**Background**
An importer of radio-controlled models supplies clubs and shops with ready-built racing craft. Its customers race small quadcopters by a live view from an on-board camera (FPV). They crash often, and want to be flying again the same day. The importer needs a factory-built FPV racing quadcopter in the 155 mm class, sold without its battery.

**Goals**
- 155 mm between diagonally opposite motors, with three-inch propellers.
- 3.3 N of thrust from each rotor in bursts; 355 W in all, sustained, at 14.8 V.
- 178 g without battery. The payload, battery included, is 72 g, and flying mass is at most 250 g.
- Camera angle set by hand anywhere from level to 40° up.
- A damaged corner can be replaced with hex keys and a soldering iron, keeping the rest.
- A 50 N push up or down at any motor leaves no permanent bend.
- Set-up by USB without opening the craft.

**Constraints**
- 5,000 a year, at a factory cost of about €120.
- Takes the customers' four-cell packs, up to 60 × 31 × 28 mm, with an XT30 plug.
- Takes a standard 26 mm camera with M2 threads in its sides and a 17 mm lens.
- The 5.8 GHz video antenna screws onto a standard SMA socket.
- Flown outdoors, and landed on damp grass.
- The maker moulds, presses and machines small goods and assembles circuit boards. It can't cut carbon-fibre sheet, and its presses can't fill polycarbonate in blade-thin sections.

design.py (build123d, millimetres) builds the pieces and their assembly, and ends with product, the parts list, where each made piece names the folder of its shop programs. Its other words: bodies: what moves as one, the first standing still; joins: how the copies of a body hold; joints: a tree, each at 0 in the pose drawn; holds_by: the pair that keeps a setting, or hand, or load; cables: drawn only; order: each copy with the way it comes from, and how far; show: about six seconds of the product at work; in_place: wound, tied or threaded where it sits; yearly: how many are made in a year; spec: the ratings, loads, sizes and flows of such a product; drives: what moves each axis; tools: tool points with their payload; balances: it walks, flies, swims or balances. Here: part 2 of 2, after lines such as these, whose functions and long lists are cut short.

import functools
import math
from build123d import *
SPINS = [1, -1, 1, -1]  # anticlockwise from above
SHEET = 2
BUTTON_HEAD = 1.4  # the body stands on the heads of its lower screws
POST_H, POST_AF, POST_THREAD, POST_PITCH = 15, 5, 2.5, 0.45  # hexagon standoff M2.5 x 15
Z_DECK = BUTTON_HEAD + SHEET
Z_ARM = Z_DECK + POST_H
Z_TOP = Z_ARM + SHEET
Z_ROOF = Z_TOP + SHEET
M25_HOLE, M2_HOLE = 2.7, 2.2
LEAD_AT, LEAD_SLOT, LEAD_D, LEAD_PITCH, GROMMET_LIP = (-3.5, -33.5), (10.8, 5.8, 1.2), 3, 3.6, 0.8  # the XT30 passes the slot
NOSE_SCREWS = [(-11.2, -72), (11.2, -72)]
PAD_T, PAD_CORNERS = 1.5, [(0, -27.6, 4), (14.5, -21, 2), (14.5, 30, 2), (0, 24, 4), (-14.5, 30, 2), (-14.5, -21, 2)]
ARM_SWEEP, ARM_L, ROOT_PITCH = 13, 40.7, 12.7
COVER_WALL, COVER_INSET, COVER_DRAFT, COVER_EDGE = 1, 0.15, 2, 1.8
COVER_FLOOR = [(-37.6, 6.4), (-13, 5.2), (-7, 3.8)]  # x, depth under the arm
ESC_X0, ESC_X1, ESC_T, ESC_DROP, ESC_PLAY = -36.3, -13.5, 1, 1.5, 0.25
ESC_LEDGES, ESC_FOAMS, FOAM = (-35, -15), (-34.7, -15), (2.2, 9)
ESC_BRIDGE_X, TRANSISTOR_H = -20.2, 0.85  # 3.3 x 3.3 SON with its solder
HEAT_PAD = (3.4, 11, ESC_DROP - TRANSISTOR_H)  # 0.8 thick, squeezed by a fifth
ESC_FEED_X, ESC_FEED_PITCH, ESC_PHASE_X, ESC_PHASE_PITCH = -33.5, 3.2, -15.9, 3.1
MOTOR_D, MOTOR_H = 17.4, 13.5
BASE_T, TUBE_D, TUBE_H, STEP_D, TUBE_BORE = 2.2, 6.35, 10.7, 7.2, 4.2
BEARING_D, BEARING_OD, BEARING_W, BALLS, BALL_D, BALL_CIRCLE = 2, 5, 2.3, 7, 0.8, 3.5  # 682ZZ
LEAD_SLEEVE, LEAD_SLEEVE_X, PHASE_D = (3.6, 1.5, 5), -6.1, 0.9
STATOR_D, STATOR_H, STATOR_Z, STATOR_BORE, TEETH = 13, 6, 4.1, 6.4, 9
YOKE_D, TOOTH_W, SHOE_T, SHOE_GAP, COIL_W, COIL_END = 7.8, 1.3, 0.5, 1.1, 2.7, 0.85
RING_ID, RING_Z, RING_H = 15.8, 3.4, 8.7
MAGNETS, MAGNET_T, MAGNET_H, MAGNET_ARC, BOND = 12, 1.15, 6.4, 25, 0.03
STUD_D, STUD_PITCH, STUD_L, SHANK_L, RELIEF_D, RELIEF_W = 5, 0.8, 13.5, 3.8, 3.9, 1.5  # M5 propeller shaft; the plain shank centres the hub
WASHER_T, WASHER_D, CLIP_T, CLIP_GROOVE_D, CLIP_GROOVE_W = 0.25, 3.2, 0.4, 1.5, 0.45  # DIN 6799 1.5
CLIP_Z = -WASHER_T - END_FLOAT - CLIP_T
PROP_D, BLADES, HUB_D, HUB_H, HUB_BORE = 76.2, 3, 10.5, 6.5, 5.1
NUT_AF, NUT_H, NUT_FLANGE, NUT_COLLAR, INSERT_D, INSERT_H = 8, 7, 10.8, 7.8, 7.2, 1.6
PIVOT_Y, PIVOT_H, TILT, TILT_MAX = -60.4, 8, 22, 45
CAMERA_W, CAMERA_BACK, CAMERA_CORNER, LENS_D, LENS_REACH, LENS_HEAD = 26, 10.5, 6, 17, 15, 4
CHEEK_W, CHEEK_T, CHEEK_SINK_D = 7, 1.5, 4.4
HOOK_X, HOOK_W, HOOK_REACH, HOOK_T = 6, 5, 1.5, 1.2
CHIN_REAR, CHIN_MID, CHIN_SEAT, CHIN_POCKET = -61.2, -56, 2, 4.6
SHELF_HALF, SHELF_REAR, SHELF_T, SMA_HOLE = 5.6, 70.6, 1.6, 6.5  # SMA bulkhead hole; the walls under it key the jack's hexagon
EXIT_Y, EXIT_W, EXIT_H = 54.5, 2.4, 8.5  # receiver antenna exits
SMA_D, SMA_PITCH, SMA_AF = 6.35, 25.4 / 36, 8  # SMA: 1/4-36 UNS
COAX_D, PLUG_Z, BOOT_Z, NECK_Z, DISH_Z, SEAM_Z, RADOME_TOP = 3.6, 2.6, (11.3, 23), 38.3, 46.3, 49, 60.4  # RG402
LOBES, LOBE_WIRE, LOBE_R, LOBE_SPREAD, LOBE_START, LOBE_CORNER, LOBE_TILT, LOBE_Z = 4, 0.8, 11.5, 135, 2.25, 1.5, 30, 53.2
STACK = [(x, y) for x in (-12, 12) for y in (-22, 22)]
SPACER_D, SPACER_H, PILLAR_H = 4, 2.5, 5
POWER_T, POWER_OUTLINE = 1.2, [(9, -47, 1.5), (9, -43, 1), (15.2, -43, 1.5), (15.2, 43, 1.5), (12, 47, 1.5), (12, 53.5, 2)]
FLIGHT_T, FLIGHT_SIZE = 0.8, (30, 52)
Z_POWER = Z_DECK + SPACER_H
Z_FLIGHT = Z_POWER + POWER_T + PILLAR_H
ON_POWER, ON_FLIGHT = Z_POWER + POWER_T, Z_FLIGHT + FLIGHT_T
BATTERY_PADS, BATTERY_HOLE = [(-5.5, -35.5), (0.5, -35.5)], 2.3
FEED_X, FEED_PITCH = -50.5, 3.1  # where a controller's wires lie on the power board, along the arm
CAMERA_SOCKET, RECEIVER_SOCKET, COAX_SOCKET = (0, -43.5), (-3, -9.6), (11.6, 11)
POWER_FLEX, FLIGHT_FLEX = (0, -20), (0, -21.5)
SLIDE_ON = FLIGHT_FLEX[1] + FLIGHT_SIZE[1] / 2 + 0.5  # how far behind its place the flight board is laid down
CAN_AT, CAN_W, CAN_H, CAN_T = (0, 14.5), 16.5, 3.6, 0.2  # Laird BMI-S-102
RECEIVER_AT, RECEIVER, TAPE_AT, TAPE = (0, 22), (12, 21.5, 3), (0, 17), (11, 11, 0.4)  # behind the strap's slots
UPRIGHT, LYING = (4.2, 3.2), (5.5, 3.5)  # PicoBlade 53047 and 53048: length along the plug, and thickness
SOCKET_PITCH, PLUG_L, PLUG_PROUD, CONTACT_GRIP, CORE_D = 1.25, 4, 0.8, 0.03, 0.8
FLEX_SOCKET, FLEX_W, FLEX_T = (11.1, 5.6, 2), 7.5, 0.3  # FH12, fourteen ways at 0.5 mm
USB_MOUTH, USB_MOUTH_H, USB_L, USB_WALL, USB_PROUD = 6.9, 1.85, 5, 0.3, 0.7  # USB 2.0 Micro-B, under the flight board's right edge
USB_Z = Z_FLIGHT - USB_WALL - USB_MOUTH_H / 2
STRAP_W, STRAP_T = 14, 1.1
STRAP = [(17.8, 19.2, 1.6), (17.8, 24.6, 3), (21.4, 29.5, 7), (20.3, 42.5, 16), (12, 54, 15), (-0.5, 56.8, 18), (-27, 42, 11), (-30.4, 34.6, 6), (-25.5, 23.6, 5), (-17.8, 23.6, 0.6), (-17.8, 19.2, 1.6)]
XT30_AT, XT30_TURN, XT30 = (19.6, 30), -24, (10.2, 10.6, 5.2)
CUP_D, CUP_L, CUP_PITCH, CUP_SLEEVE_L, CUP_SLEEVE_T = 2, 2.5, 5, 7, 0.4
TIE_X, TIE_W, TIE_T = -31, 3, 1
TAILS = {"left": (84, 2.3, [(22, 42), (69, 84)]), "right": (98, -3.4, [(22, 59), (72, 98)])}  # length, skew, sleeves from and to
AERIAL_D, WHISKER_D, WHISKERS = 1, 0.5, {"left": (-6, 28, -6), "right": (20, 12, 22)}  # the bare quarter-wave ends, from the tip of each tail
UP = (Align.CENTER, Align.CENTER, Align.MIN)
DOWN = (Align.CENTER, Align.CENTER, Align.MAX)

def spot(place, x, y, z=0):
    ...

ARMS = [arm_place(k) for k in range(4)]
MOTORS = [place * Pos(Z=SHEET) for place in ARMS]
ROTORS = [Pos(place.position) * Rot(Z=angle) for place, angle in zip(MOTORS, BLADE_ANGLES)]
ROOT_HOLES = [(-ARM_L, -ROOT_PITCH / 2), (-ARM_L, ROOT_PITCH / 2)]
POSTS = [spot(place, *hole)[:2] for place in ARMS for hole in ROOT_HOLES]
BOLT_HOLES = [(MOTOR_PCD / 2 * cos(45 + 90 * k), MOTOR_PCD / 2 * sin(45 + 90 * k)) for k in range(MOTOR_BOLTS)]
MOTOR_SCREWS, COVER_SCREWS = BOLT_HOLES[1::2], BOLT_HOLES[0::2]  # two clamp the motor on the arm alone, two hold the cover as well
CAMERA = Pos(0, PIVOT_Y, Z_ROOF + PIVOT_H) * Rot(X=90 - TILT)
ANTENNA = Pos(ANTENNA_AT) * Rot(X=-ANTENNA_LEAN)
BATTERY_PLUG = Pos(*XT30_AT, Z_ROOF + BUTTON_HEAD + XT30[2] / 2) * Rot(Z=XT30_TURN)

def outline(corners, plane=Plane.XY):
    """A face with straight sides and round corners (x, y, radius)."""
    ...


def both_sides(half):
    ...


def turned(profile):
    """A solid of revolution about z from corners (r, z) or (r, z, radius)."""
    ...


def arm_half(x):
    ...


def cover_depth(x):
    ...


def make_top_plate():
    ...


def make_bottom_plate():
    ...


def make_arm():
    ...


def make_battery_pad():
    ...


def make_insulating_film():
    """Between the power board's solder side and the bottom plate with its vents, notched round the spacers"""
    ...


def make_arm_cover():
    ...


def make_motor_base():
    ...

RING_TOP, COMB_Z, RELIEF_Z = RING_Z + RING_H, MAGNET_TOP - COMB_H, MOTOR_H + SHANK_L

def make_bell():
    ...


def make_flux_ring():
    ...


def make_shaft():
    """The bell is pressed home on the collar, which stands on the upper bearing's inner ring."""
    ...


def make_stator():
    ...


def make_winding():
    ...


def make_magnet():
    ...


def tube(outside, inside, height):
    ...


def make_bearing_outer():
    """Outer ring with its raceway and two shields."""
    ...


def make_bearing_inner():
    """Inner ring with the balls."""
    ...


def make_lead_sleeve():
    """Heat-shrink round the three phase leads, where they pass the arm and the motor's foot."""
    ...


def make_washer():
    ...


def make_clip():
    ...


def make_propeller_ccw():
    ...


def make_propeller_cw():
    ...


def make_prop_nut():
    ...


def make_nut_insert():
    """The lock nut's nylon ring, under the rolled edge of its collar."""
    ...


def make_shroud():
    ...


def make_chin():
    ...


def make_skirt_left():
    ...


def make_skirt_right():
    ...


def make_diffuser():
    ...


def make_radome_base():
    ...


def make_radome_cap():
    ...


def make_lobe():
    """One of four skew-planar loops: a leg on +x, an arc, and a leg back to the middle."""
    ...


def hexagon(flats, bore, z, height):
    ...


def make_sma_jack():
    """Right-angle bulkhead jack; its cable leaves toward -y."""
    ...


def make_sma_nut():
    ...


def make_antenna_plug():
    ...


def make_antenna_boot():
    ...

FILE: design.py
def make_antenna_coax():
    """The lobes' lower legs are soldered to the shield, the upper ones to the cap on the core."""
    r = COAX_D / 2
    return turned([(0, BOOT_Z[0]), (r, BOOT_Z[0]), (r, LOBE_Z - 0.3), (1.2, LOBE_Z - 0.3), (1.2, LOBE_Z + 0.3), (r, LOBE_Z + 0.3), (r, LOBE_Z + 1.6), (0, LOBE_Z + 1.6)])


# ================================================================ boards
def make_power_board():
    with BuildPart() as board:
        extrude(outline(both_sides(POWER_OUTLINE)), POWER_T)
        with Locations(STACK):
            Hole(M2_HOLE / 2)
    return board.part


def make_flight_board():
    with BuildPart() as board:
        with BuildSketch():
            RectangleRounded(*FLIGHT_SIZE, 2)
        extrude(amount=FLIGHT_T)
        with Locations(STACK):
            Hole(M2_HOLE / 2)
    return board.part


def make_esc_board():
    inset = COVER_INSET + COVER_WALL + ESC_PLAY
    with BuildPart() as board:
        extrude(outline([(ESC_X0, inset - arm_half(ESC_X0), 1.2), (ESC_X1, inset - arm_half(ESC_X1), 0.5), (ESC_X1, arm_half(ESC_X1) - inset, 0.5), (ESC_X0, arm_half(ESC_X0) - inset, 1.2)]), ESC_T)
    return board.part


# ================================================================ bought parts
def block(length, width, height, corner=0.3):
    with BuildPart() as part:
        with BuildSketch():
            RectangleRounded(length, width, corner)
        extrude(amount=height)
    return part.part


def make_camera():
    """Board camera; the lens looks along +z and the tilt axis is x."""
    with BuildPart() as camera:
        with BuildSketch(Plane.XY.offset(-CAMERA_BACK)):
            RectangleRounded(CAMERA_W - 0.6, CAMERA_W, CAMERA_CORNER)
        extrude(amount=CAMERA_BACK - 1.5)
        chamfer(camera.faces().sort_by(Axis.Z)[0].edges(), 1.2)
        with BuildSketch(Plane.XY.offset(-1.5)):
            RectangleRounded(CAMERA_W - 0.6, CAMERA_W, CAMERA_CORNER)
        with BuildSketch(Plane.XY.offset(3.5)):
            RectangleRounded(15, 15, CAMERA_CORNER)
        loft()
        Cylinder(3, CAMERA_W, rotation=(0, 90, 0))
        head = LENS_REACH - LENS_HEAD
        add(turned([(0, 3.5), (7.2, 3.5), (7.2, 7), (6, 7), (6, head), (LENS_D / 2 - 0.5, head), (LENS_D / 2, head + 0.5), (LENS_D / 2, LENS_REACH - 0.4), (LENS_D / 2 - 0.4, LENS_REACH),
                    (7, LENS_REACH), (5, LENS_REACH - 1), (0, LENS_REACH - 1)]))  # M12 x 0.5 lens
        with Locations(Plane.YZ.offset(CAMERA_W / 2), Plane.ZY.offset(CAMERA_W / 2)):
            Hole(1, 4.5)
    return camera.part


def make_lens_glass():
    with BuildPart() as glass:
        with BuildSketch(Plane.XZ):
            with BuildLine():
                Polyline((0, LENS_REACH - 0.1), (0, LENS_REACH - 1), (4.6, LENS_REACH - 1))
                TangentArc((0, LENS_REACH - 0.1), (4.6, LENS_REACH - 1), tangent=(1, 0))
            make_face()
        revolve(axis=Axis.Z)
    return glass.part


def socket_screw(d, length, head, key):
    """head: its half section from the bearing face up."""
    with BuildPart() as screw:
        add(turned([(0, -length), (0.38 * d, -length), (d / 2, 0.12 * d - length), (d / 2, 0), *head, (0, head[-1][1])]))
        with BuildSketch(Plane.XY.offset(head[-1][1])):
            RegularPolygon(key / 2, 6, major_radius=False)
        extrude(amount=-0.6 * head[-1][1], mode=Mode.SUBTRACT)
    return screw.part


CAP_M2 = [(1.9, 0), (1.9, 1.8), (1.75, 2)]
BUTTON_M2 = [(1.75, 0), (1.75, 0.6, 0.5), (0.85, 1.3)]
BUTTON_M25 = [(2.35, 0), (2.35, 0.6, 0.6), (1.1, BUTTON_HEAD)]


def make_top_screw():
    return socket_screw(2.5, 8, BUTTON_M25, 1.5)


def make_bottom_screw():
    return socket_screw(2.5, 6, BUTTON_M25, 1.5)


def make_motor_screw():
    return socket_screw(2, 4, CAP_M2, 1.5)


def make_cover_screw():
    return socket_screw(2, 8, CAP_M2, 1.5)


def make_tilt_screw():
    return socket_screw(2, 5, BUTTON_M2, 1.3)


def make_stack_screw():
    return socket_screw(2, 8, BUTTON_M2, 1.3)


def make_board_screw():
    return socket_screw(2, 3, BUTTON_M2, 1.3)


def make_nose_screw():
    return socket_screw(2.2, 10, CAP_M2, 1.5)


def make_standoff():
    with BuildPart() as post:
        add(hexagon(POST_AF, POST_THREAD, 0, POST_H))
        add(turned([(0, 0), (POST_AF / 2 - 0.05, 0), (POST_AF / 2 + 0.5, 0.3), (POST_AF / 2 + 0.5, POST_H - 0.3), (POST_AF / 2 - 0.05, POST_H), (0, POST_H)]), mode=Mode.INTERSECT)
    return post.part


def make_spacer():
    return tube(SPACER_D, M2_HOLE, SPACER_H)


def make_pillar():
    return hexagon(SPACER_D, 2, 0, PILLAR_H)


def make_foam():
    return block(*FOAM, ESC_DROP)


def make_heat_pad():
    return block(*HEAT_PAD)


def make_grommet():
    """It is slit from one side to its holes, so that it goes over the leads; the slit is left out"""
    length, width, corner = LEAD_SLOT
    with BuildPart() as grommet:
        with Locations((0, 0, -SHEET)):
            add(block(length, width, SHEET, corner))
        with Locations((0, 0, 0), (0, 0, -SHEET - GROMMET_LIP)):
            add(block(length + 2 * GROMMET_LIP, width + 2 * GROMMET_LIP, GROMMET_LIP, corner + GROMMET_LIP))
        with GridLocations(LEAD_PITCH, 0, 2, 1):
            Hole(LEAD_D / 2 + 0.05)
    return grommet.part


def make_lead_tie():
    """Drawn tight round both battery leads under the grommet, so that a pull ends in the plate."""
    length, width = LEAD_PITCH + LEAD_D + 0.1, LEAD_D + 0.1
    with BuildPart() as tie:
        with BuildSketch():
            SlotOverall(length + 2 * TIE_T, width + 2 * TIE_T)
            SlotOverall(length, width, mode=Mode.SUBTRACT)
        extrude(amount=-TIE_W)
        with Locations((-length / 2 - 0.2, 0, 0)):
            Box(4, 4, TIE_W + 1, align=(Align.MAX, Align.CENTER, Align.MAX))
    return tie.part


def socket(ways, length, thick):
    """1.25 mm header with a keyway, open toward +z."""
    with BuildPart() as header:
        add(block(SOCKET_PITCH * (ways - 1) + 3, thick, length))
        add(plug(ways, length, thick, CONTACT_GRIP), mode=Mode.SUBTRACT)
    return header.part


def plug(ways, length, thick, less=0.0):
    with BuildPart() as housing:
        with Locations((0, 0, length + PLUG_PROUD)):
            Box(SOCKET_PITCH * (ways - 1) + 1.9 - less, thick - 1 - less, PLUG_L, align=DOWN)
        with Locations((0, 0.25, length + PLUG_PROUD)):
            Box(1, thick - 0.5, PLUG_L, align=DOWN)
    return housing.part


def make_flex_socket():
    with BuildPart() as header:
        add(block(*FLEX_SOCKET))
        with Locations((0, -FLEX_SOCKET[1] / 2, FLEX_SOCKET[2] / 2)):
            Box(FLEX_W, 6, FLEX_T - CONTACT_GRIP, mode=Mode.SUBTRACT)
    return header.part


def make_flex():
    """Flat flex cable, folded round the front edge of the flight board."""
    low, high, half = ON_POWER + FLEX_SOCKET[2] / 2, ON_FLIGHT + FLEX_SOCKET[2] / 2, FLEX_T / 2
    fold, r = -FLIGHT_SIZE[1] / 2 - 4, 2.5
    with BuildPart() as flex:
        extrude(outline([(POWER_FLEX[1], low - half, 0), (fold - half, low - half, r + half), (fold - half, high + half, r + half), (FLIGHT_FLEX[1], high + half, 0),
                         (FLIGHT_FLEX[1], high - half, 0), (fold + half, high - half, r - half), (fold + half, low + half, r - half), (POWER_FLEX[1], low + half, 0)], Plane.YZ), FLEX_W / 2, both=True)
    return flex.part


def make_coax_socket():
    with BuildPart() as header:
        add(block(2.6, 2.6, 0.35))
        Cylinder(1, 1.25, align=UP)
    return header.part


def make_coax_plug():
    with BuildPart() as cap:
        with Locations((0, 0, 0.4)):
            Cylinder(1.4, 1.9, align=UP)
        with Locations((0, 2, 1.6)):
            Box(1.6, 3, 1.4)
        Cylinder(1, 1.25, align=UP, mode=Mode.SUBTRACT)
    return cap.part


def make_usb_socket():
    """Its mouth is at the origin and opens toward +x; the wide side lies on the board above it."""
    def mouth(grow):
        half, high, r = USB_MOUTH / 2 + grow, USB_MOUTH_H / 2 + grow, 0.2 + grow
        return outline(both_sides([(half - 0.8, -high, r), (half, 0.8 - high, r), (half, high, r)]), Plane.YZ)

    with BuildPart() as shell:
        extrude(mouth(USB_WALL), -USB_L)
        extrude(mouth(0), -3.5, mode=Mode.SUBTRACT)
        with Locations((-0.8, 0, USB_MOUTH_H / 2 - 0.28)):  # the tongue with the five contacts
            Box(3, 5, 0.6, align=(Align.MAX, Align.CENTER, Align.MAX))
    return shell.part


def make_shield_can():
    with BuildPart() as can:
        add(block(CAN_W, CAN_W, CAN_H, 0.6))
        offset(amount=-CAN_T, openings=can.faces().sort_by(Axis.Z)[0])
    return can.part


def make_receiver():
    with BuildPart() as receiver:
        add(block(*RECEIVER, 1))
        chamfer(receiver.faces().sort_by(Axis.Z)[-1].edges(), 0.6)
    return receiver.part


def make_tape():
    return block(*TAPE)


def make_battery_plug():
    """XT30U male: solder cups toward -y, pins in the shroud toward +y."""
    w, length, h = XT30
    with BuildPart() as housing:
        extrude(outline([(-w / 2, -h / 2, 0.4), (w / 2, -h / 2, 2), (w / 2, h / 2, 2), (-w / 2, h / 2, 0.4)], Plane.XZ), -length)
        extrude(outline([(0.7 - w / 2, 0.6 - h / 2, 0.2), (w / 2 - 0.7, 0.6 - h / 2, 1.5), (w / 2 - 0.7, h / 2 - 0.6, 1.5), (0.7 - w / 2, h / 2 - 0.6, 0.2)], Plane.XZ.offset(-length)), 6, mode=Mode.SUBTRACT)
        with BuildSketch(Plane.XZ.offset(CUP_L)):
            with GridLocations(CUP_PITCH, 0, 2, 1):
                Circle(CUP_D / 2)
        extrude(amount=1 - CUP_L - length)
    return housing.part


def make_plug_sleeve():
    """Heat-shrink from the plug's housing over a solder cup and onto its lead."""
    cup, lead, t = CUP_D / 2, LEAD_D / 2 + 0.05, CUP_SLEEVE_T
    return turned([(cup, 0), (cup + 1.5 * t, 0), (cup + 1.5 * t, CUP_L - 1.5, 1), (lead + t, CUP_L - 0.3, 1), (lead + t, CUP_SLEEVE_L), (lead, CUP_SLEEVE_L), (lead, CUP_L - 0.1), (cup, CUP_L - 1)])


def make_strap():
    """A loop through the plate's slots, with its free end laid over the top."""
    loop = outline(STRAP, Plane.XZ)
    with BuildPart() as flap:
        with BuildSketch(Plane.XZ):
            offset(outline(STRAP), STRAP_T)
            Polygon((-36, 62), (-36, 34), (-20, 34), (-5, 27), (30, 26), (30, 62), align=None, mode=Mode.INTERSECT)
        extrude(amount=STRAP_W / 2, both=True)
    with BuildPart() as strap:
        extrude(loop, STRAP_W / 2, both=True)
        add(flap.part)
        extrude(outline(inset_corners(STRAP, STRAP_T), Plane.XZ), STRAP_W, both=True, mode=Mode.SUBTRACT)
    return strap.part


def inset_corners(corners, by):
    """The corners of an anticlockwise outline, drawn in."""
    moved = []
    for before, (x, y, r), after in zip(corners[-1:] + corners[:-1], corners, corners[1:] + corners[:1]):
        a, b = (Vector(x, y) - Vector(before[:2])).normalized(), (Vector(after[:2]) - Vector(x, y)).normalized()
        shift = Vector(-a.Y - b.Y, a.X + b.X) * (by / (1 + a.dot(b)))
        moved.append((x + shift.X, y + shift.Y, r - by * math.copysign(1, a.cross(b).Z)))
    return moved


def tail_place(name):
    """Where a tie's tail lies on its arm: +y runs along the tail."""
    skew = TAILS[name][1]
    return Pos(TIE_X, 0, -cover_depth(TIE_X - TIE_W / 2) - TIE_T / 2) * Rot(Z=(180 if name == "left" else 0) - skew)


def cable_tie(name):
    half, low = arm_half(TIE_X - TIE_W / 2), -cover_depth(TIE_X - TIE_W / 2)
    round_arm = [(-half, low, 1.5), (half, low, 1.5), (half, SHEET, 0.1), (-half, SHEET, 0.1)]
    with BuildPart() as tie:
        extrude(outline(inset_corners(round_arm, -TIE_T), Plane.YZ.offset(TIE_X)), TIE_W / 2, both=True)
        with Locations(tail_place(name)):
            with Locations((0, half + 2, 0)):
                Box(TIE_W, TAILS[name][0] - half - 2, TIE_T, align=(Align.CENTER, Align.MIN, Align.CENTER))
            with Locations((0, half + 2.45, 1.2)):
                Box(TIE_W + 1.8, 4, 4)
        extrude(outline(round_arm, Plane.YZ.offset(TIE_X)), TIE_W, both=True, mode=Mode.SUBTRACT)
    return tie.part


def sleeve(span):
    """Heat-shrink over a tie's tail and the antenna wire on it."""
    with BuildPart() as shrink:
        with BuildSketch(Plane.XZ):
            add(outline([(-2.1, -1, 0.6), (2.1, -1, 0.6), (2.1, 0.8, 1), (0, 2.5, 1.4), (-2.1, 0.8, 1)]))
            Rectangle(TIE_W, TIE_T, mode=Mode.SUBTRACT)
            with Locations((0, (TIE_T + AERIAL_D) / 2)):
                Circle(AERIAL_D / 2 + 0.1, mode=Mode.SUBTRACT)
        extrude(amount=span[0] - span[1])
    return shrink.part


def make_camera_socket():
    return socket(4, *UPRIGHT)


def make_camera_plug():
    return plug(4, *UPRIGHT)


def make_receiver_socket():
    return socket(3, *LYING)


def make_receiver_plug():
    return plug(3, *LYING)


def make_tie_left():
    return cable_tie("left")


def make_tie_right():
    return cable_tie("right")


# ================================================================ assembly
FLIP = Rot(X=180)
RECEIVER_HEADER = Pos(*RECEIVER_SOCKET, ON_FLIGHT + LYING[1] / 2) * Rot(X=-90) * Rot(Z=180)
LEFT_TAIL, RIGHT_TAIL = ARMS[3] * tail_place("left"), ARMS[2] * tail_place("right")
(LEFT_ROOT, LEFT_TIP), (RIGHT_ROOT, RIGHT_TIP) = TAILS["left"][2], TAILS["right"][2]

if __name__ == "__main__":
    arm, cover, esc, foam, standoff = make_arm(), make_arm_cover(), make_esc_board(), make_foam(), make_standoff()
    base, stator, winding, outer_ring, inner_ring = make_motor_base(), make_stator(), make_winding(), make_bearing_outer(), make_bearing_inner()
    bell, ring, magnet, shaft, washer, clip, nut = make_bell(), make_flux_ring(), make_magnet(), make_shaft(), make_washer(), make_clip(), make_prop_nut()
    top_screw, bottom_screw, motor_screw, tilt_screw = make_top_screw(), make_bottom_screw(), make_motor_screw(), make_tilt_screw()
    stack_screw, board_screw, nose_screw, cover_screw, heat_pad = make_stack_screw(), make_board_screw(), make_nose_screw(), make_cover_screw(), make_heat_pad()
    spacer, pillar, lobe, flex_socket, lead_sleeve = make_spacer(), make_pillar(), make_lobe(), make_flex_socket(), make_lead_sleeve()
    insert, plug_sleeve = make_nut_insert(), make_plug_sleeve()
    assembly = Compound(children=[
        Pos(Z=BUTTON_HEAD) * make_bottom_plate(),  # Bottom plate-1
        Pos(Z=Z_TOP) * make_top_plate(),  # Top plate-1
        Pos(Z=Z_ROOF) * make_battery_pad(),  # Battery pad-1
        *[place * Pos(x, y, -POST_H) * Rot(Z=30) * standoff for place in ARMS for x, y in ROOT_HOLES],  # Standoff
        *[Pos(x, y, Z_ROOF) * top_screw for x, y in POSTS],  # Top screw
        *[Pos(x, y, BUTTON_HEAD) * FLIP * bottom_screw for x, y in POSTS],  # Bottom screw
        Pos(Z=Z_DECK) * make_skirt_left(),  # Left skirt-1
        Pos(Z=Z_DECK) * make_skirt_right(),  # Right skirt-1
        Pos(Z=Z_DECK) * make_diffuser(),  # Diffuser-1
        Pos(Z=Z_TOP) * make_chin(),  # Chin-1
        Pos(Z=Z_ROOF) * make_shroud(),  # Camera shroud-1
        *[Pos(x, y, Z_TOP - CHIN_SEAT) * FLIP * nose_screw for x, y in NOSE_SCREWS],  # Nose screw
        CAMERA * make_camera(),  # Camera-1
        CAMERA * make_lens_glass(),  # Lens glass-1
        *[CAMERA * Rot(Y=side * 90) * Pos(Z=CAMERA_W / 2 + CHEEK_T) * tilt_screw for side in (-1, 1)],  # Tilt screw
        *[place * arm for place in ARMS],  # Arm
        *[place * cover for place in ARMS],  # Arm cover
        *[place * Pos(Z=-ESC_DROP - ESC_T) * esc for place in ARMS],  # Speed controller
        *[place * Pos(x, 0, -ESC_DROP) * foam for place in ARMS for x in ESC_FOAMS],  # Foam strip
        *[place * Pos(ESC_BRIDGE_X, 0, -HEAT_PAD[2]) * heat_pad for place in ARMS],  # Thermal pad
        *[place * Pos(x, y) * FLIP * motor_screw for place in ARMS for x, y in MOTOR_SCREWS],  # Motor screw
        *[place * Pos(x, y, -COVER_FLOOR[-1][1]) * FLIP * cover_screw for place in ARMS for x, y in COVER_SCREWS],  # Cover screw
        *[place * base for place in MOTORS],  # Motor base
        *[place * stator for place in MOTORS],  # Stator
        *[place * winding for place in MOTORS],  # Winding
        *[place * Pos(LEAD_SLEEVE_X, 0, BASE_T + 0.5) * lead_sleeve for place in MOTORS],  # Lead sleeve
        *[place * Pos(Z=z) * outer_ring for place in MOTORS for z in (0, TUBE_H - BEARING_W)],  # Bearing outer ring
        *[place * Pos(Z=z) * inner_ring for place in ROTORS for z in (0, TUBE_H - BEARING_W)],  # Bearing inner ring
        *[place * bell for place in ROTORS],  # Bell
        *[place * Pos(Z=RING_Z) * ring for place in ROTORS],  # Flux ring
        *[place * Rot(Z=360 * k / MAGNETS) * magnet for place in ROTORS for k in range(MAGNETS)],  # Magnet
        *[place * shaft for place in ROTORS],  # Motor shaft
        *[place * Pos(Z=-WASHER_T) * washer for place in ROTORS],  # Shaft washer
        *[Pos(place.position) * Pos(Z=CLIP_Z) * clip for place in ROTORS],  # Shaft clip
        *[place * Pos(Z=MOTOR_H) * make_propeller_ccw() for place in ROTORS[0::2]],  # Propeller CCW
        *[place * Pos(Z=MOTOR_H) * make_propeller_cw() for place in ROTORS[1::2]],  # Propeller CW
        *[place * Pos(Z=MOTOR_H + HUB_H) * nut for place in ROTORS],  # Propeller nut
        *[place * Pos(Z=MOTOR_H + HUB_H) * insert for place in ROTORS],  # Nut insert
        Pos(Z=Z_DECK) * make_insulating_film(),  # Insulating film-1
        *[Pos(x, y, Z_DECK) * spacer for x, y in STACK],  # Spacer
        *[Pos(x, y, ON_POWER) * pillar for x, y in STACK],  # Pillar
        *[Pos(x, y, BUTTON_HEAD) * FLIP * stack_screw for x, y in STACK],  # Stack screw
        *[Pos(x, y, ON_FLIGHT) * board_screw for x, y in STACK],  # Board screw
        Pos(Z=Z_POWER) * make_power_board(),  # Power board-1
        Pos(Z=Z_FLIGHT) * make_flight_board(),  # Flight board-1
        Pos(*POWER_FLEX, ON_POWER) * flex_socket,  # Flex socket-1
        Pos(*FLIGHT_FLEX, ON_FLIGHT) * flex_socket,  # Flex socket-2
        Pos() * make_flex(),  # Flex cable-1
        Pos(*CAMERA_SOCKET, ON_POWER) * make_camera_socket(),  # Camera socket-1
        Pos(*CAMERA_SOCKET, ON_POWER) * make_camera_plug(),  # Camera plug-1
        RECEIVER_HEADER * make_receiver_socket(),  # Receiver socket-1
        RECEIVER_HEADER * make_receiver_plug(),  # Receiver plug-1
        Pos(*COAX_SOCKET, ON_FLIGHT) * make_coax_socket(),  # Coax socket-1
        Pos(*COAX_SOCKET, ON_FLIGHT) * make_coax_plug(),  # Coax plug-1
        Pos(FLIGHT_SIZE[0] / 2 + USB_PROUD, 0, USB_Z) * make_usb_socket(),  # USB socket-1
        Pos(*CAN_AT, ON_FLIGHT) * make_shield_can(),  # Shield can-1
        Pos(*TAPE_AT, ON_FLIGHT + CAN_H) * make_tape(),  # Receiver tape-1
        Pos(*RECEIVER_AT, ON_FLIGHT + CAN_H + TAPE[2]) * make_receiver(),  # Receiver-1
        ANTENNA * make_sma_jack(),  # Antenna socket-1
        ANTENNA * make_sma_nut(),  # Socket nut-1
        ANTENNA * make_antenna_plug(),  # Antenna plug-1
        ANTENNA * make_antenna_boot(),  # Antenna boot-1
        ANTENNA * make_antenna_coax(),  # Antenna coax-1
        ANTENNA * make_radome_base(),  # Radome base-1
        ANTENNA * make_radome_cap(),  # Radome cap-1
        *[ANTENNA * Pos(Z=LOBE_Z) * Rot(Z=360 * k / LOBES) * Rot(X=LOBE_TILT) * Rot(Z=-LOBE_SPREAD / 2) * lobe for k in range(LOBES)],  # Antenna lobe
        Pos(*LEAD_AT, Z_ROOF) * make_grommet(),  # Grommet-1
        Pos(*LEAD_AT, Z_TOP - GROMMET_LIP) * make_lead_tie(),  # Lead tie-1
        BATTERY_PLUG * make_battery_plug(),  # Battery plug-1
        *[BATTERY_PLUG * Pos(X=side * CUP_PITCH / 2) * Rot(X=90) * plug_sleeve for side in (-1, 1)],  # Plug sleeve
        Pos() * make_strap(),  # Battery strap-1
        ARMS[3] * make_tie_left(),  # Left cable tie-1
        ARMS[2] * make_tie_right(),  # Right cable tie-1
        LEFT_TAIL * Pos(Y=LEFT_ROOT[0]) * sleeve(LEFT_ROOT),  # Left root sleeve-1
        LEFT_TAIL * Pos(Y=LEFT_TIP[0]) * sleeve(LEFT_TIP),  # Left tip sleeve-1
        RIGHT_TAIL * Pos(Y=RIGHT_ROOT[0]) * sleeve(RIGHT_ROOT),  # Right root sleeve-1
        RIGHT_TAIL * Pos(Y=RIGHT_TIP[0]) * sleeve(RIGHT_TIP),  # Right tip sleeve-1
    ])


# ================================================================ product
def copies(name, first, last=None):
    return [f"{name}-{n}" for n in range(first, (last or first) + 1)]


def share(name, k, count):
    """The copies of a piece that belong to corner k."""
    return copies(name, k * count + 1, (k + 1) * count)


def way(place, x, y, z):
    return tuple((place * Pos(x, y, z)).position - place.position)


def cable(d, finish, start, points, end, place=Pos()):
    """A cable through points, with its direction at both ends."""
    between = [tuple((Vector(b) - Vector(a)).normalized() + (Vector(c) - Vector(b)).normalized()) for a, b, c in zip(points, points[1:], points[2:])]
    return run(d, finish, zip(points, [start, *between, end]), place)


def run(d, finish, stations, place=Pos()):
    """A cable through stations (point, direction)."""
    return {"d": d, "finish": finish, "through": [["frame", spot(place, *p), way(place, *Vector(heading).normalized())] for p, heading in stations]}


def along(place, point, heading):
    return spot(place, *point), way(place, *heading)


def male(d, pitch, length):
    return [{"male": True, "d": d, "pitch": pitch, "from": [0, 0, 0], "to": [0, 0, -length]}]


def female(d, pitch, start, end):
    return {"male": False, "d": d, "pitch": pitch, "from": list(start), "to": list(end)}


def made(folder, material, finish, **more):
    return {"folder": folder, "material": material, "finish": finish, **more}


def bought(name, material, finish, grams, **more):
    return {"bought": name, "material": material, "finish": finish, "grams": grams, **more}


NAMES = ["front left rotor", "front right rotor", "rear right rotor", "rear left rotor"]
PROPS = ["Propeller CCW-1", "Propeller CW-1", "Propeller CCW-2", "Propeller CW-2"]
ABOVE, BELOW = {"from": [0, 0, 1]}, {"from": [0, 0, -1]}
OUT = way(ANTENNA, 0, 0, 1)
UNDER_ESC = -ESC_DROP - ESC_T
CARBON, RED, BLACK = "#262625 plastic", "#c83822 plastic", "black anodised"
KV, MOTOR_AMPS, MOTOR_PEAK_AMPS, ESC_AMPS, VOLTS = 3200, 6, 10, 16, 14.8
TORQUE_PER_AMP, THRUST = 60 / (2 * math.pi * KV), 3.3  # N m, and newtons from one rotor


def wing_steps(k):
    """Rotor, motor and arm unit of corner k, each built aside."""
    n = k + 1
    (low_outer, high_outer), (low_inner, high_inner) = share("Bearing outer ring", k, 2), share("Bearing inner ring", k, 2)
    return [
        {"group": f"rotor {n}", "steps": [  # it is then balanced with a dab of putty, which isn't drawn
            {"put": [f"Bell-{n}"]}, {"put": [f"Motor shaft-{n}"], **BELOW, "travel": 14}, {"put": [f"Flux ring-{n}"], **BELOW, "travel": 18},
            {"put": share("Magnet", k, MAGNETS), **BELOW, "travel": 15}]},
        {"group": f"motor {n}", "steps": [
            {"put": [f"Motor base-{n}"]}, {"put": [low_outer, low_inner], **BELOW, "travel": 6}, {"put": [high_outer, high_inner], **ABOVE, "travel": 6},
            {"put": [f"Stator-{n}", f"Winding-{n}"], **ABOVE, "travel": 12}, {"put": [f"Lead sleeve-{n}"], **BELOW, "travel": 8}, {"put": [f"@rotor {n}"], **ABOVE, "travel": 16},
            {"put": [f"Shaft washer-{n}"], **BELOW, "travel": 4}, {"put": [f"Shaft clip-{n}"], "from": [-1, 0, 0], "travel": 14}]},
        {"group": f"arm unit {n}", "steps": [
            {"put": [f"Arm-{n}"]}, {"put": [f"@motor {n}"], **ABOVE, "travel": 8},
            {"put": [*share("Motor screw", k, 2), *share("Foam strip", k, 2), f"Thermal pad-{n}"], **BELOW, "travel": 8},
            {"put": [f"Speed controller-{n}"], **BELOW, "travel": 8},  # it sticks to the foam with its pads outward, and its six wires are soldered in the open
            {"put": [f"Arm cover-{n}"], **BELOW, "travel": 10}, {"put": share("Cover screw", k, 2), **BELOW, "travel": 14}]}]


def arm_cables(k):
    """Three phase leads from controller to winding; plus, signal and minus from controller to power board."""
    phases = [run(PHASE_D, "black rubber", [((ESC_PHASE_X, n * ESC_PHASE_PITCH, UNDER_ESC - PHASE_D / 2), (1, 0, 0)), ((LEAD_SLEEVE_X - 2.9, n, -2.5), (1, 0, 0.15)), ((LEAD_SLEEVE_X, n, 0.3), (0, 0, 1)),
                                            ((LEAD_SLEEVE_X, n, SHEET + BASE_T + 0.3), (0, 0, 1)), ((LEAD_SLEEVE_X + 0.3, n, SHEET + STATOR_Z - COIL_END + 0.4), (0.4, 0, 1))], ARMS[k]) for n in (-1, 0, 1)]
    feeds = [run(d, finish, [((ESC_FEED_X, n * ESC_FEED_PITCH, UNDER_ESC - d / 2), (-1, -n * 0.7, 0)), ((COVER_FLOOR[0][0], n * 1.7, UNDER_ESC - 0.9), (-1, 0, -0.05)),
                             ((-ARM_L - 2.5, n * 1.8, UNDER_ESC - 3), (-1, n * 0.1, -0.9)), ((FEED_X, n * FEED_PITCH, ON_POWER - Z_ARM + d / 2), (-1, n * 0.2, -0.2))], ARMS[k])
             for n, d, finish in ((-1, 1.7, "red plastic"), (0, 0.9, "white plastic"), (1, 1.7, "black rubber"))]
    return phases + feeds


def battery_lead(n, finish, arch):
    x, y = LEAD_AT[0] + n * LEAD_PITCH / 2, LEAD_AT[1]
    sleeved, cup = (along(BATTERY_PLUG, (n * CUP_PITCH / 2, -back, 0), (0, 1, 0)) for back in (CUP_SLEEVE_L, CUP_L))
    lead = cable(LEAD_D, finish, (0, 0, 1), [(x, y, Z_ROOF + GROMMET_LIP), *arch, sleeved[0]], sleeved[1])
    pad, tied = Vector(*BATTERY_PADS[n > 0], ON_POWER), Vector(x, y, Z_TOP - GROMMET_LIP - TIE_W)
    lead["through"][:0] = run(LEAD_D, finish, [(pad, tied - pad), (tied, (0, 0, 1))])["through"]
    lead["through"].append(["frame", *cup])
    return lead


def camera_core(x, finish):
    """With a loop of slack, so that the shroud lifts off far enough to reach the plug."""
    loop = [((3, -43.2, 22), (0.2, 0, -1)), ((6.3, -39, 17), (0.2, 1, 0)), ((6.8, -31.5, 17.4), (0, 1, 0)), ((6.8, -28.3, 14.2), (0, 0, -1)), ((6.8, -31.5, 11), (0, -1, 0)),
            ((4.5, -36.5, 13), (-0.5, -1, 0.6)), ((1, -40.7, 14.8), (-0.5, -1, 0)), ((*CAMERA_SOCKET, ON_POWER + UPRIGHT[0] + PLUG_PROUD), (0, 0, -1))]
    core = run(CORE_D, finish, loop, Pos(X=x))
    core["through"].insert(0, ["camera", *along(CAMERA, (x, 4, -CAMERA_BACK), (0, 0, -1))])
    return core


def receiver_core(x, finish):
    plugged, heading = along(RECEIVER_HEADER, (-x, 0, LYING[0] + PLUG_PROUD), (0, 0, 1))
    return run(CORE_D, finish, [(plugged, heading), ((RECEIVER_AT[0] + x, RECEIVER_AT[1] - RECEIVER[1] / 2, ON_FLIGHT + CAN_H + 2), (0, 1, 0))])


def aerial(side, tail, sleeves, bow):
    """A receiver antenna: out through the diffuser and along a tie's tail."""
    (a, b), (c, d), z = *sleeves, (TIE_T + AERIAL_D) / 2
    return run(AERIAL_D, "grey plastic", [
        ((side * 3, RECEIVER_AT[1] + RECEIVER[1] / 2, ON_FLIGHT + CAN_H + 2), (0, 1, 0)), ((side * 11, 48, 12), (side * 0.4, 1, -0.3)), ((side * 19, EXIT_Y, 10.4), (side, 0.1, 0)),
        along(tail, (0, a - 0.5, z), (0, 1, 0)), along(tail, (0, b, z), (0, 1, 0)), along(tail, (bow, (b + c) / 2, z + abs(bow) / 2), (0, 1, 0)), along(tail, (0, c, z), (0, 1, 0)),
        along(tail, (0, d, z), (0, 1, 0))])


def whisker(name, tail):
    """The end of a receiver antenna, stripped of its shield."""
    start = Vector(0, TAILS[name][0], (TIE_T + AERIAL_D) / 2)
    return run(WHISKER_D, "grey plastic", [(start, (0, 1, 0)), (start + Vector(WHISKERS[name]) / 4 + (0, 1.5, 0), WHISKERS[name]), (start + WHISKERS[name], WHISKERS[name])], tail)


product = {
    "name": "Mini FPV racing quadcopter",
    "yearly": 5000,
    "balances": True,
    "pieces": {
        "Top plate": made("top_plate", "phenolic laminate", CARBON),
        "Bottom plate": made("bottom_plate", "phenolic laminate", CARBON),
        "Arm": made("arm", "aluminium 7075-T6", BLACK),
        "Battery pad": made("battery_pad", "rubber EPDM", "#2c2c2a plastic"),
        "Insulating film": made("insulating_film", "PET", "black plastic"),
        "Arm cover": made("arm_cover", "PA6", "black plastic"),
        "Left skirt": made("left_skirt", "PC", RED),
        "Right skirt": made("right_skirt", "PC", RED),
        "Camera shroud": made("camera_shroud", "PC", RED),
        "Chin": made("chin", "PC", RED),
        "Diffuser": made("diffuser", "PC", "#57524a clear"),
        # The blades are thinner than polycarbonate fills, so they are of tough nylon
        "Propeller CCW": made("propeller_ccw", "PA6", "#ec6448 plastic"),
        "Propeller CW": made("propeller_cw", "PA6", "#ec6448 plastic"),

        "Motor base": made("motor_base", "aluminium 6061-T6", BLACK, threads=[female(2, 0.4, (x, y, 0), (x, y, BASE_T)) for x, y in BOLT_HOLES]),
        "Bell": made("bell", "aluminium 7075-T6", BLACK,
                     threads=[{"male": True, "d": STUD_D, "pitch": STUD_PITCH, "from": [0, 0, RELIEF_Z + RELIEF_W], "to": [0, 0, MOTOR_H + STUD_L]}]),
        "Flux ring": made("flux_ring", "free-cutting steel 11SMnPb30", "blackened steel"),
        "Motor shaft": made("motor_shaft", "stainless steel 420", "stainless steel"),
        "Radome cap": made("radome_cap", "ASA", "#35302c plastic"),
        "Radome base": made("radome_base", "ASA", "#35302c plastic"),
        "Antenna lobe": made("antenna_lobe", "copper", "copper"),
        "Power board": made("power_board", "FR4", "black plastic"),
        "Flight board": made("flight_board", "FR4", "black plastic"),
        "Speed controller": made("speed_controller", "FR4", "green plastic"),
        "Stator": bought("wound stator 1306 for a brushless motor, 9 teeth, 3200 rpm/V, 14.8 V 10 A", "electrical steel M270-35A", "steel", 2.4),
        "Winding": bought("wound stator 1306 for a brushless motor, 9 teeth, 3200 rpm/V, 14.8 V 10 A", "copper", "copper", 1.1),
        "Lead sleeve": bought("heat-shrink sleeve, 5 long", "rubber", "black rubber", 0.01),
        "Magnet": bought("arc magnet NdFeB N52, 6.4 x 3.2 x 1.15", "NdFeB", "nickel", 0.17),
        "Bearing outer ring": bought("ball bearing 682ZZ 2 x 5 x 2.3", "bearing steel 100Cr6", "steel", 0.13),
        "Bearing inner ring": bought("ball bearing 682ZZ 2 x 5 x 2.3", "bearing steel 100Cr6", "steel", 0.07),
        "Shaft washer": bought("shim washer 2.1 x 3.2 x 0.25", "brass C260", "brass", 0.01),
        "Shaft clip": {"bought": "DIN6799 1.5"},
        "Propeller nut": bought("flanged nylon-insert lock nut M5, aluminium", "aluminium 6061-T6", BLACK, 0.67, threads=[female(STUD_D, STUD_PITCH, (0, 0, 0), (0, 0, NUT_H - INSERT_H))]),
        "Nut insert": bought("flanged nylon-insert lock nut M5, aluminium", "PA6", "#8d9194 plastic", 0.03),
        "Standoff": bought("aluminium hexagon standoff M2.5 x 15, tapped through", "aluminium 6061-T6", BLACK, 0.72, threads=[female(POST_THREAD, POST_PITCH, (0, 0, 0), (0, 0, POST_H))]),
        "Top screw": {"bought": "ISO7380 M2.5x8 with thread-lock patch", "finish": "steel"},
        "Bottom screw": {"bought": "ISO7380 M2.5x6 with thread-lock patch", "finish": "steel"},
        "Motor screw": {"bought": "ISO4762 M2x4 with thread-lock patch", "finish": "blackened steel"},
        "Cover screw": {"bought": "ISO4762 M2x8 with thread-lock patch", "finish": "blackened steel"},
        "Tilt screw": bought("button head socket screw M2 x 5 with nylon patch", "steel", "blackened steel", 0.17, threads=male(2, 0.4, 5)),
        "Stack screw": bought("button head socket screw M2 x 8 with thread-lock patch", "steel", "blackened steel", 0.23, threads=male(2, 0.4, 8)),
        "Board screw": bought("button head socket screw M2 x 3 with thread-lock patch", "steel", "blackened steel", 0.13, threads=male(2, 0.4, 3)),
        "Nose screw": bought("hex socket thread-forming screw for plastics 2.2 x 10", "steel", "blackened steel", 0.37, threads=male(2.2, -0.9, 10)),
        "Spacer": bought("aluminium spacer 2.2 x 4 x 2.5", "aluminium 6061-T6", "aluminium", 0.06),
        "Pillar": bought("aluminium threaded spacer M2 x 5", "aluminium 6061-T6", "aluminium", 0.15, threads=[female(2, 0.4, (0, 0, 0), (0, 0, PILLAR_H))]),
        "Foam strip": bought("double-sided foam tape 2 mm", "foam", "black foam", 0.01),
        "Thermal pad": bought("self-adhesive silicone thermal pad 0.8 mm", "silicone", "grey rubber", 0.07),
        "Grommet": bought("split twin cable grommet for 3 mm leads in a 2 mm panel", "rubber", "black rubber", 0.25),
        "Lead tie": bought("nylon cable tie 3 mm, trimmed at the head", "PA6", "white plastic", 0.12, flexible=True),
        "Camera": bought("FPV camera, 600-line CCD, 26 mm, 5 V 0.4 W, with M12 lens", "ABS", "black plastic", 10.9,
                         threads=[female(2, 0.4, (side * CAMERA_W / 2, 0, 0), (side * (CAMERA_W / 2 - 4.5), 0, 0)) for side in (-1, 1)]),
        "Lens glass": bought("FPV camera, 600-line CCD, 26 mm, 5 V 0.4 W, with M12 lens", "glass", "#0b0d12 plastic", 0.1),
        "Flex socket": bought("FFC connector FH12, 14 ways, 0.5 mm", "PBT-GF30", "beige plastic", 0.12),
        "Flex cable": bought("flat flex cable, 14 ways, 0.5 mm, contacts on opposite sides", "PET", "white plastic", 0.1, flexible=True),
        "Camera socket": bought("PicoBlade header, upright, 4 ways, 1.25 mm", "PA6", "beige plastic", 0.08),
        "Camera plug": bought("PicoBlade plug, 4 ways, 1.25 mm", "PA6", "white plastic", 0.05),
        "Receiver socket": bought("PicoBlade header, right angle, 3 ways, 1.25 mm", "PA6", "beige plastic", 0.07),
        "Receiver plug": bought("PicoBlade plug, 3 ways, 1.25 mm", "PA6", "white plastic", 0.04),
        "Coax socket": bought("U.FL receptacle", "brass C260", "brass", 0.02),
        "Coax plug": bought("U.FL plug", "brass C260", "brass", 0.05),
        "USB socket": bought("Micro-USB B receptacle, Molex 105017", "stainless steel 304", "nickel", 0.2),
        "Shield can": bought("RF shield can 16.5 x 16.5 x 3.6", "nickel silver", "nickel", 0.8),
        "Receiver tape": bought("double-sided foam tape", "foam", "grey foam", 0.02),
        "Receiver": bought("2.4 GHz radio receiver module, 5 V 30 mA", "FR4", "#20304a plastic", 1.4),
        "Antenna socket": bought("SMA bulkhead jack, right angle", "brass C360", "brass", 2.2,
                                 threads=[{"male": True, "d": SMA_D, "pitch": SMA_PITCH, "from": [0, 0, -SHELF_T], "to": [0, 0, 9.1 - SHELF_T]}]),
        "Socket nut": bought("SMA panel nut 1/4-36", "brass C360", "brass", 0.4, threads=[female(SMA_D, SMA_PITCH, (0, 0, 0), (0, 0, 2))]),
        # The plug's coupling nut turns on the stalk; it is drawn fast
        "Antenna plug": bought("semi-rigid coax stalk RG402 with SMA plug", "brass C360", "nickel", 2, threads=[female(SMA_D, SMA_PITCH, (0, 0, PLUG_Z), (0, 0, 9.1 - SHELF_T))]),
        "Antenna boot": bought("semi-rigid coax stalk RG402 with SMA plug", "PVC", "black plastic", 0.15),
        "Antenna coax": bought("semi-rigid coax stalk RG402 with SMA plug", "copper", "#8c1410 plastic", 1.6),
        "Battery plug": bought("XT30U plug, male, 30 A", "PA6", "#e8a040 plastic", 0.9),
        "Plug sleeve": bought(f"heat-shrink sleeve, {CUP_SLEEVE_L} long", "rubber", "black rubber", 0.04),
        "Battery strap": bought("hook-and-loop battery strap 14 mm", "fabric", "#1c2028 fabric", 2),
        "Left cable tie": bought("nylon cable tie 3 mm, trimmed to 130", "PA6", "white plastic", 0.5, flexible=True),
        "Right cable tie": bought("nylon cable tie 3 mm, trimmed to 146", "PA6", "white plastic", 0.55, flexible=True),
        **{f"{side.title()} {part} sleeve": bought(f"heat-shrink sleeve, {b - a} long", "rubber", "black rubber", round(0.007 * (b - a), 2))
           for side in TAILS for part, (a, b) in zip(("root", "tip"), TAILS[side][2])},
    },
    "bodies": {
        "frame": ["Bottom plate-1"],
        **{name: [f"{piece}-{k + 1}" for piece in ("Bell", "Flux ring", "Motor shaft", "Shaft washer", "Shaft clip", "Propeller nut", "Nut insert")]
           + [PROPS[k]] + share("Magnet", k, MAGNETS) + share("Bearing inner ring", k, 2) for k, name in enumerate(NAMES)},
        "camera": ["Camera-1", "Lens glass-1", "Tilt screw-1", "Tilt screw-2"],
    },
    "joins": [
        *[[f"Motor shaft-{n}", f"Bell-{n}", "press"] for n in range(1, 5)],
        *[[f"Flux ring-{n}", f"Bell-{n}", "glue"] for n in range(1, 5)],  # with the magnets' epoxy
        *[[magnet, f"Flux ring-{k + 1}", "glue"] for k in range(4) for magnet in share("Magnet", k, MAGNETS)],
        *[[ring, f"Motor base-{k + 1}", "press"] for k in range(4) for ring in share("Bearing outer ring", k, 2)],
        *[[f"Stator-{n}", f"Motor base-{n}", "glue"] for n in range(1, 5)],
        *[[f"Nut insert-{n}", f"Propeller nut-{n}", "crimp"] for n in range(1, 5)],
        *[[f"Shaft clip-{n}", f"Motor shaft-{n}", "snap"] for n in range(1, 5)],
        *[[strip, f"{piece}-{k + 1}", "glue"] for k in range(4) for strip in share("Foam strip", k, 2) for piece in ("Speed controller", "Arm")],
        *[[f"Thermal pad-{n}", f"Arm-{n}", "glue"] for n in range(1, 5)],
        *[[lobe, "Antenna coax-1", "solder"] for lobe in copies("Antenna lobe", 1, LOBES)],
        *[[part, "Power board-1", "solder"] for part in ("Flex socket-1", "Camera socket-1")],
        *[[part, "Flight board-1", "solder"] for part in ("Flex socket-2", "Receiver socket-1", "Coax socket-1", "USB socket-1", "Shield can-1")],
        # Plugs hold by their contact springs and a detent, and the flex under its sockets' lids
        *[[f"{lead} plug-1", f"{lead} socket-1", "press"] for lead in ("Camera", "Receiver", "Coax")],
        *[["Flex cable-1", header, "press"] for header in copies("Flex socket", 1, 2)],
        # The sleeves are shrunk on with hot air
        *[[f"{side} {part} sleeve-1", f"{side} cable tie-1", "crimp"] for side in ("Left", "Right") for part in ("root", "tip")],
        *[[shrink, "Battery plug-1", "crimp"] for shrink in copies("Plug sleeve", 1, 2)],
        ["Receiver tape-1", "Shield can-1", "glue"], ["Receiver-1", "Receiver tape-1", "glue"],
        ["Radome base-1", "Antenna coax-1", "glue"], ["Radome cap-1", "Radome base-1", "weld"],  # ultrasonic, on a ridge that melts away and isn't drawn
        ["Battery pad-1", "Top plate-1", "glue"], ["Insulating film-1", "Bottom plate-1", "glue"], ["Grommet-1", "Top plate-1", "snap"],
        ["Battery strap-1", "Top plate-1", "tie"],  # it is looped through the slots and closes on itself by hook and loop
        ["Left cable tie-1", "Arm-4", "tie"], ["Right cable tie-1", "Arm-3", "tie"],
    ],
    "joints": [
        *[{"name": name, "type": "hinge", "on": "frame", "moves": name, "at": spot(MOTORS[k], 0, 0, TUBE_H / 2), "axis": [0, 0, SPINS[k]]} for k, name in enumerate(NAMES)],
        {"name": "camera tilt", "type": "hinge", "on": "frame", "moves": "camera", "at": spot(CAMERA, 0, 0), "axis": [-1, 0, 0], "range": [-TILT, TILT_MAX - TILT],
         "holds_by": ["Camera-1", "Camera shroud-1"]},  # the two tilt screws are eased to set it, and clamp the cheeks again
    ],
    "drives": [{"joint": name, "by": [f"Stator-{k + 1}", f"Flux ring-{k + 1}"], "rated": round(MOTOR_AMPS * TORQUE_PER_AMP, 4), "peak": round(MOTOR_PEAK_AMPS * TORQUE_PER_AMP, 4),
                "speed": round(6 * KV * VOLTS), "brake": False} for k, name in enumerate(NAMES)],  # the speed is without load
    "tools": [{"on": "Battery pad-1", "at": [0, 0, Z_ROOF + PAD_T + 14], "payload_kg": 0.072}],
    # Supply rails
    #   VBAT  14.8 V (16.8 full), held to 30 A by the flight processor: four-cell pack, XT30, two 16 AWG leads, power board J1. Unplugging the XT30 is the only isolator.
    #         As on all racing craft the motors' rail has no fuse; the beeper and the display warn of a low pack. The pilot brings the pack.
    #         200 uF of electrolytics keep it under 19 V at plugging in; a clamp holds surges under 29.2 V, and all parts on the rail bear 30 V or more, the current amplifier too.
    #   +5V   1 A, from the power board's step-down converter behind a 1 A fuse: flight board (two flex ways each for plus and ground), camera, receiver, LEDs, beeper.
    #   +12V  5 mA on each speed controller for its gates, from a resistor and a zener diode.
    #   +3V3  0.3 A on the flight board, from +5V or the USB socket, and 10 mA on each speed controller, from their own regulators.
    # Loads and inputs
    #   Motors: 6 A, 10 A peak, each by three sleeved 0.5 mm winding ends from its speed controller (16 A, 20 A peak), which two 20 AWG wires feed from power board J2 to J5.
    #     The controller brakes electrically and finds the rotor's position by comparing the back-EMF with a star point; there is no brake coil and no encoder.
    #   Throttle: flight processor, flex, power board, one white wire to each controller. Disarming or radio failsafe stops all four.
    #   Camera: four cores (5 V, ground, video, menu) to power board J6; video goes on over the flex to the display processor and the transmitter.
    #   Receiver: three cores to flight board J2; two antennas through the diffuser. Transmitter: U.FL pigtail to the SMA socket.
    #   Set-up and firmware: Micro-USB through the right skirt, with the boot button under the front left chevron slot.
    #   Gyro, microphone and near-field tag are on the flight board; voltage and current sensing on the power board.
    "cables": [
        *[lead for k in range(4) for lead in arm_cables(k)],
        battery_lead(-1, "red plastic", [(-6.6, -30.6, 31.5), (-7.2, -24, 36.3), (-5.9, -16.3, 38.3), (-2.3, -6.7, 39), (2.2, 1.2, 37.2), (8.6, 12.4, 30.8)]),
        battery_lead(1, "black rubber", [(-2.8, -30.2, 31), (-2.8, -23, 34.5), (-1.1, -14.3, 35.6), (1.9, -4.8, 35.6), (7.2, 3, 33.4), (13.8, 12.4, 29.2)]),
        *[camera_core((k - 1.5) * SOCKET_PITCH, finish) for k, finish in enumerate(("red plastic", "black plastic", "yellow plastic", "white plastic"))],
        *[receiver_core((k - 1) * SOCKET_PITCH, finish) for k, finish in enumerate(("white plastic", "red plastic", "black plastic"))],
        run(1.1, "black rubber", [((COAX_SOCKET[0], COAX_SOCKET[1] + 3.5, ON_FLIGHT + 1.6), (0, 1, 0)), ((10, 24, ON_FLIGHT + 3), (-0.15, 1, 0)), ((8.6, 39, 13), (-0.1, 1, -0.15)),
                                  ((1.5, 48, 12), (-0.4, 1, -0.1)), along(ANTENNA, (0, -6, -5.6), (0, 1, 0))]),
        aerial(-1, LEFT_TAIL, TAILS["left"][2], -3),
        aerial(1, RIGHT_TAIL, TAILS["right"][2], 0),
        whisker("left", LEFT_TAIL), whisker("right", RIGHT_TAIL),
    ],
    "order": [
        *[step for k in range(4) for step in wing_steps(k)],
        {"group": "power board", "steps": [{"put": ["Power board-1"]}, {"put": ["Flex socket-1", "Camera socket-1"], **ABOVE, "travel": 8}]},
        {"group": "flight board", "steps": [{"put": ["Flight board-1"]}, {"put": ["Flex socket-2", "Receiver socket-1", "Coax socket-1", "Shield can-1"], **ABOVE, "travel": 8},
                                            {"put": ["USB socket-1"], **BELOW, "travel": 8}]},
        {"group": "battery plug", "steps": [{"put": ["Battery plug-1"]}, {"put": copies("Plug sleeve", 1, 2), "from": way(BATTERY_PLUG, 0, -1, 0), "travel": 8}]},
        {"group": "tail", "steps": [{"put": ["Diffuser-1"]}, {"put": ["Antenna socket-1"], "from": way(ANTENNA, 0, 0, -1), "travel": 22}, {"put": ["Socket nut-1"], "from": OUT, "travel": 22}]},
        {"group": "camera pod", "steps": [
            {"put": ["Camera shroud-1"]}, {"put": ["Camera-1", "Lens glass-1"], **BELOW, "travel": 30},
            {"put": ["Tilt screw-1"], "from": [-1, 0, 0], "travel": 10}, {"put": ["Tilt screw-2"], "from": [1, 0, 0], "travel": 10}]},
        {"group": "top", "steps": [
            {"put": ["Top plate-1"]}, {"put": ["Battery pad-1", "Grommet-1"], **ABOVE, "travel": 8}, {"put": ["@camera pod"], "path": [[0, -HOOK_REACH - 0.1, 0], [0, 0, 20]]},
            {"put": ["Chin-1"], **BELOW, "travel": 15}, {"put": copies("Nose screw", 1, 2), **BELOW, "travel": 28}, {"put": ["Battery strap-1"], "in_place": "threaded"},
            {"put": ["Lead tie-1"], "in_place": "tied"}]},  # grommet and tie go on as the leads are drawn through, just before the plate goes down
        {"group": "antenna", "steps": [
            {"put": ["Antenna coax-1", "Antenna boot-1", "Antenna plug-1"]}, {"put": ["Radome base-1"], "from": OUT, "travel": 22},
            {"put": copies("Antenna lobe", 1, LOBES), "from": OUT, "travel": 16},  # together, in a soldering jig
            {"put": ["Radome cap-1"], "from": OUT, "travel": 16}]},
        {"put": ["Bottom plate-1"]},
        {"put": ["Insulating film-1"], **ABOVE, "travel": 10},
        {"put": copies("Stack screw", 1, 4), **BELOW, "travel": 12},
        {"put": copies("Spacer", 1, 4), **ABOVE, "travel": 10},
        {"put": ["@power board"], **ABOVE, "travel": 10},  # its battery leads are soldered and trimmed beforehand
        {"put": copies("Pillar", 1, 4), **ABOVE, "travel": 10},
        {"put": ["Flex cable-1"], "in_place": "threaded"},  # its lower end is locked in the socket while that lies open, and it is bent up
        {"put": ["@flight board"], "path": [[0, SLIDE_ON, 0], [0, 0, 15]]},  # it slides forward onto the flex's upper end
        {"put": copies("Board screw", 1, 4), **ABOVE, "travel": 15},
        {"put": ["Left skirt-1", "Right skirt-1", "@tail"], **ABOVE, "travel": 25},
        {"put": copies("Standoff", 1, 8), **ABOVE, "travel": 25},  # each is held by its flats, in line with its arm, while its screw is driven
        {"put": copies("Bottom screw", 1, 8), **BELOW, "travel": 10},
        *[{"put": [f"@arm unit {n}"], **ABOVE, "travel": 15} for n in range(1, 5)],  # each hangs on its standoffs, and its three wires are soldered from above
        {"put": ["Receiver plug-1"], "path": [[0, 4, 0], [0, 0, 15]]},
        {"put": ["Coax plug-1", "Camera plug-1", "Receiver tape-1"], **ABOVE, "travel": 20},
        {"put": ["Receiver-1"], **ABOVE, "travel": 12},
        {"put": ["@top"], **ABOVE, "travel": 30},
        {"put": copies("Top screw", 1, 8), **ABOVE, "travel": 14},
        {"put": ["@battery plug"], **ABOVE, "travel": 20},  # it hangs on its leads, has come through the slot with them, and is now laid down
        {"put": ["@antenna"], "from": OUT, "travel": 15},
        {"put": ["Left cable tie-1", "Right cable tie-1"], "in_place": "tied"},
        *[{"put": [f"{side} {part} sleeve-1"], "from": way(tail, 0, 1, 0), "travel": TAILS[side.lower()][0] - start + 2}
          for side, tail in (("Left", LEFT_TAIL), ("Right", RIGHT_TAIL)) for part, (start, _) in zip(("root", "tip"), TAILS[side.lower()][2])],
        {"put": PROPS, **ABOVE, "travel": 18},
        {"put": copies("Propeller nut", 1, 4) + copies("Nut insert", 1, 4), **ABOVE, "travel": 12},
    ],
    "show": [
        {"move": {"camera tilt": -TILT}, "seconds": 0.8},
        {"move": {"camera tilt": TILT_MAX - TILT}, "seconds": 1},
        {"light": True, "seconds": 0.4},
        {"move": {name: 360 for name in NAMES}, "seconds": 1.2},
        {"move": {**{name: 3240 for name in NAMES}, "camera tilt": 0}, "seconds": 3, "steady": True},
    ],
    "spec": {"grams": 178, "volts": VOLTS, "watts": round(4 * MOTOR_AMPS * VOLTS), "mates": [["Bell-1", "M5"], ["Motor base-1", "PCD 12"]],
             "loads": [{"on": f"Propeller nut-{k + 1}", "newtons": THRUST, "way": [0, 0, 1]} for k in range(4)]},
}
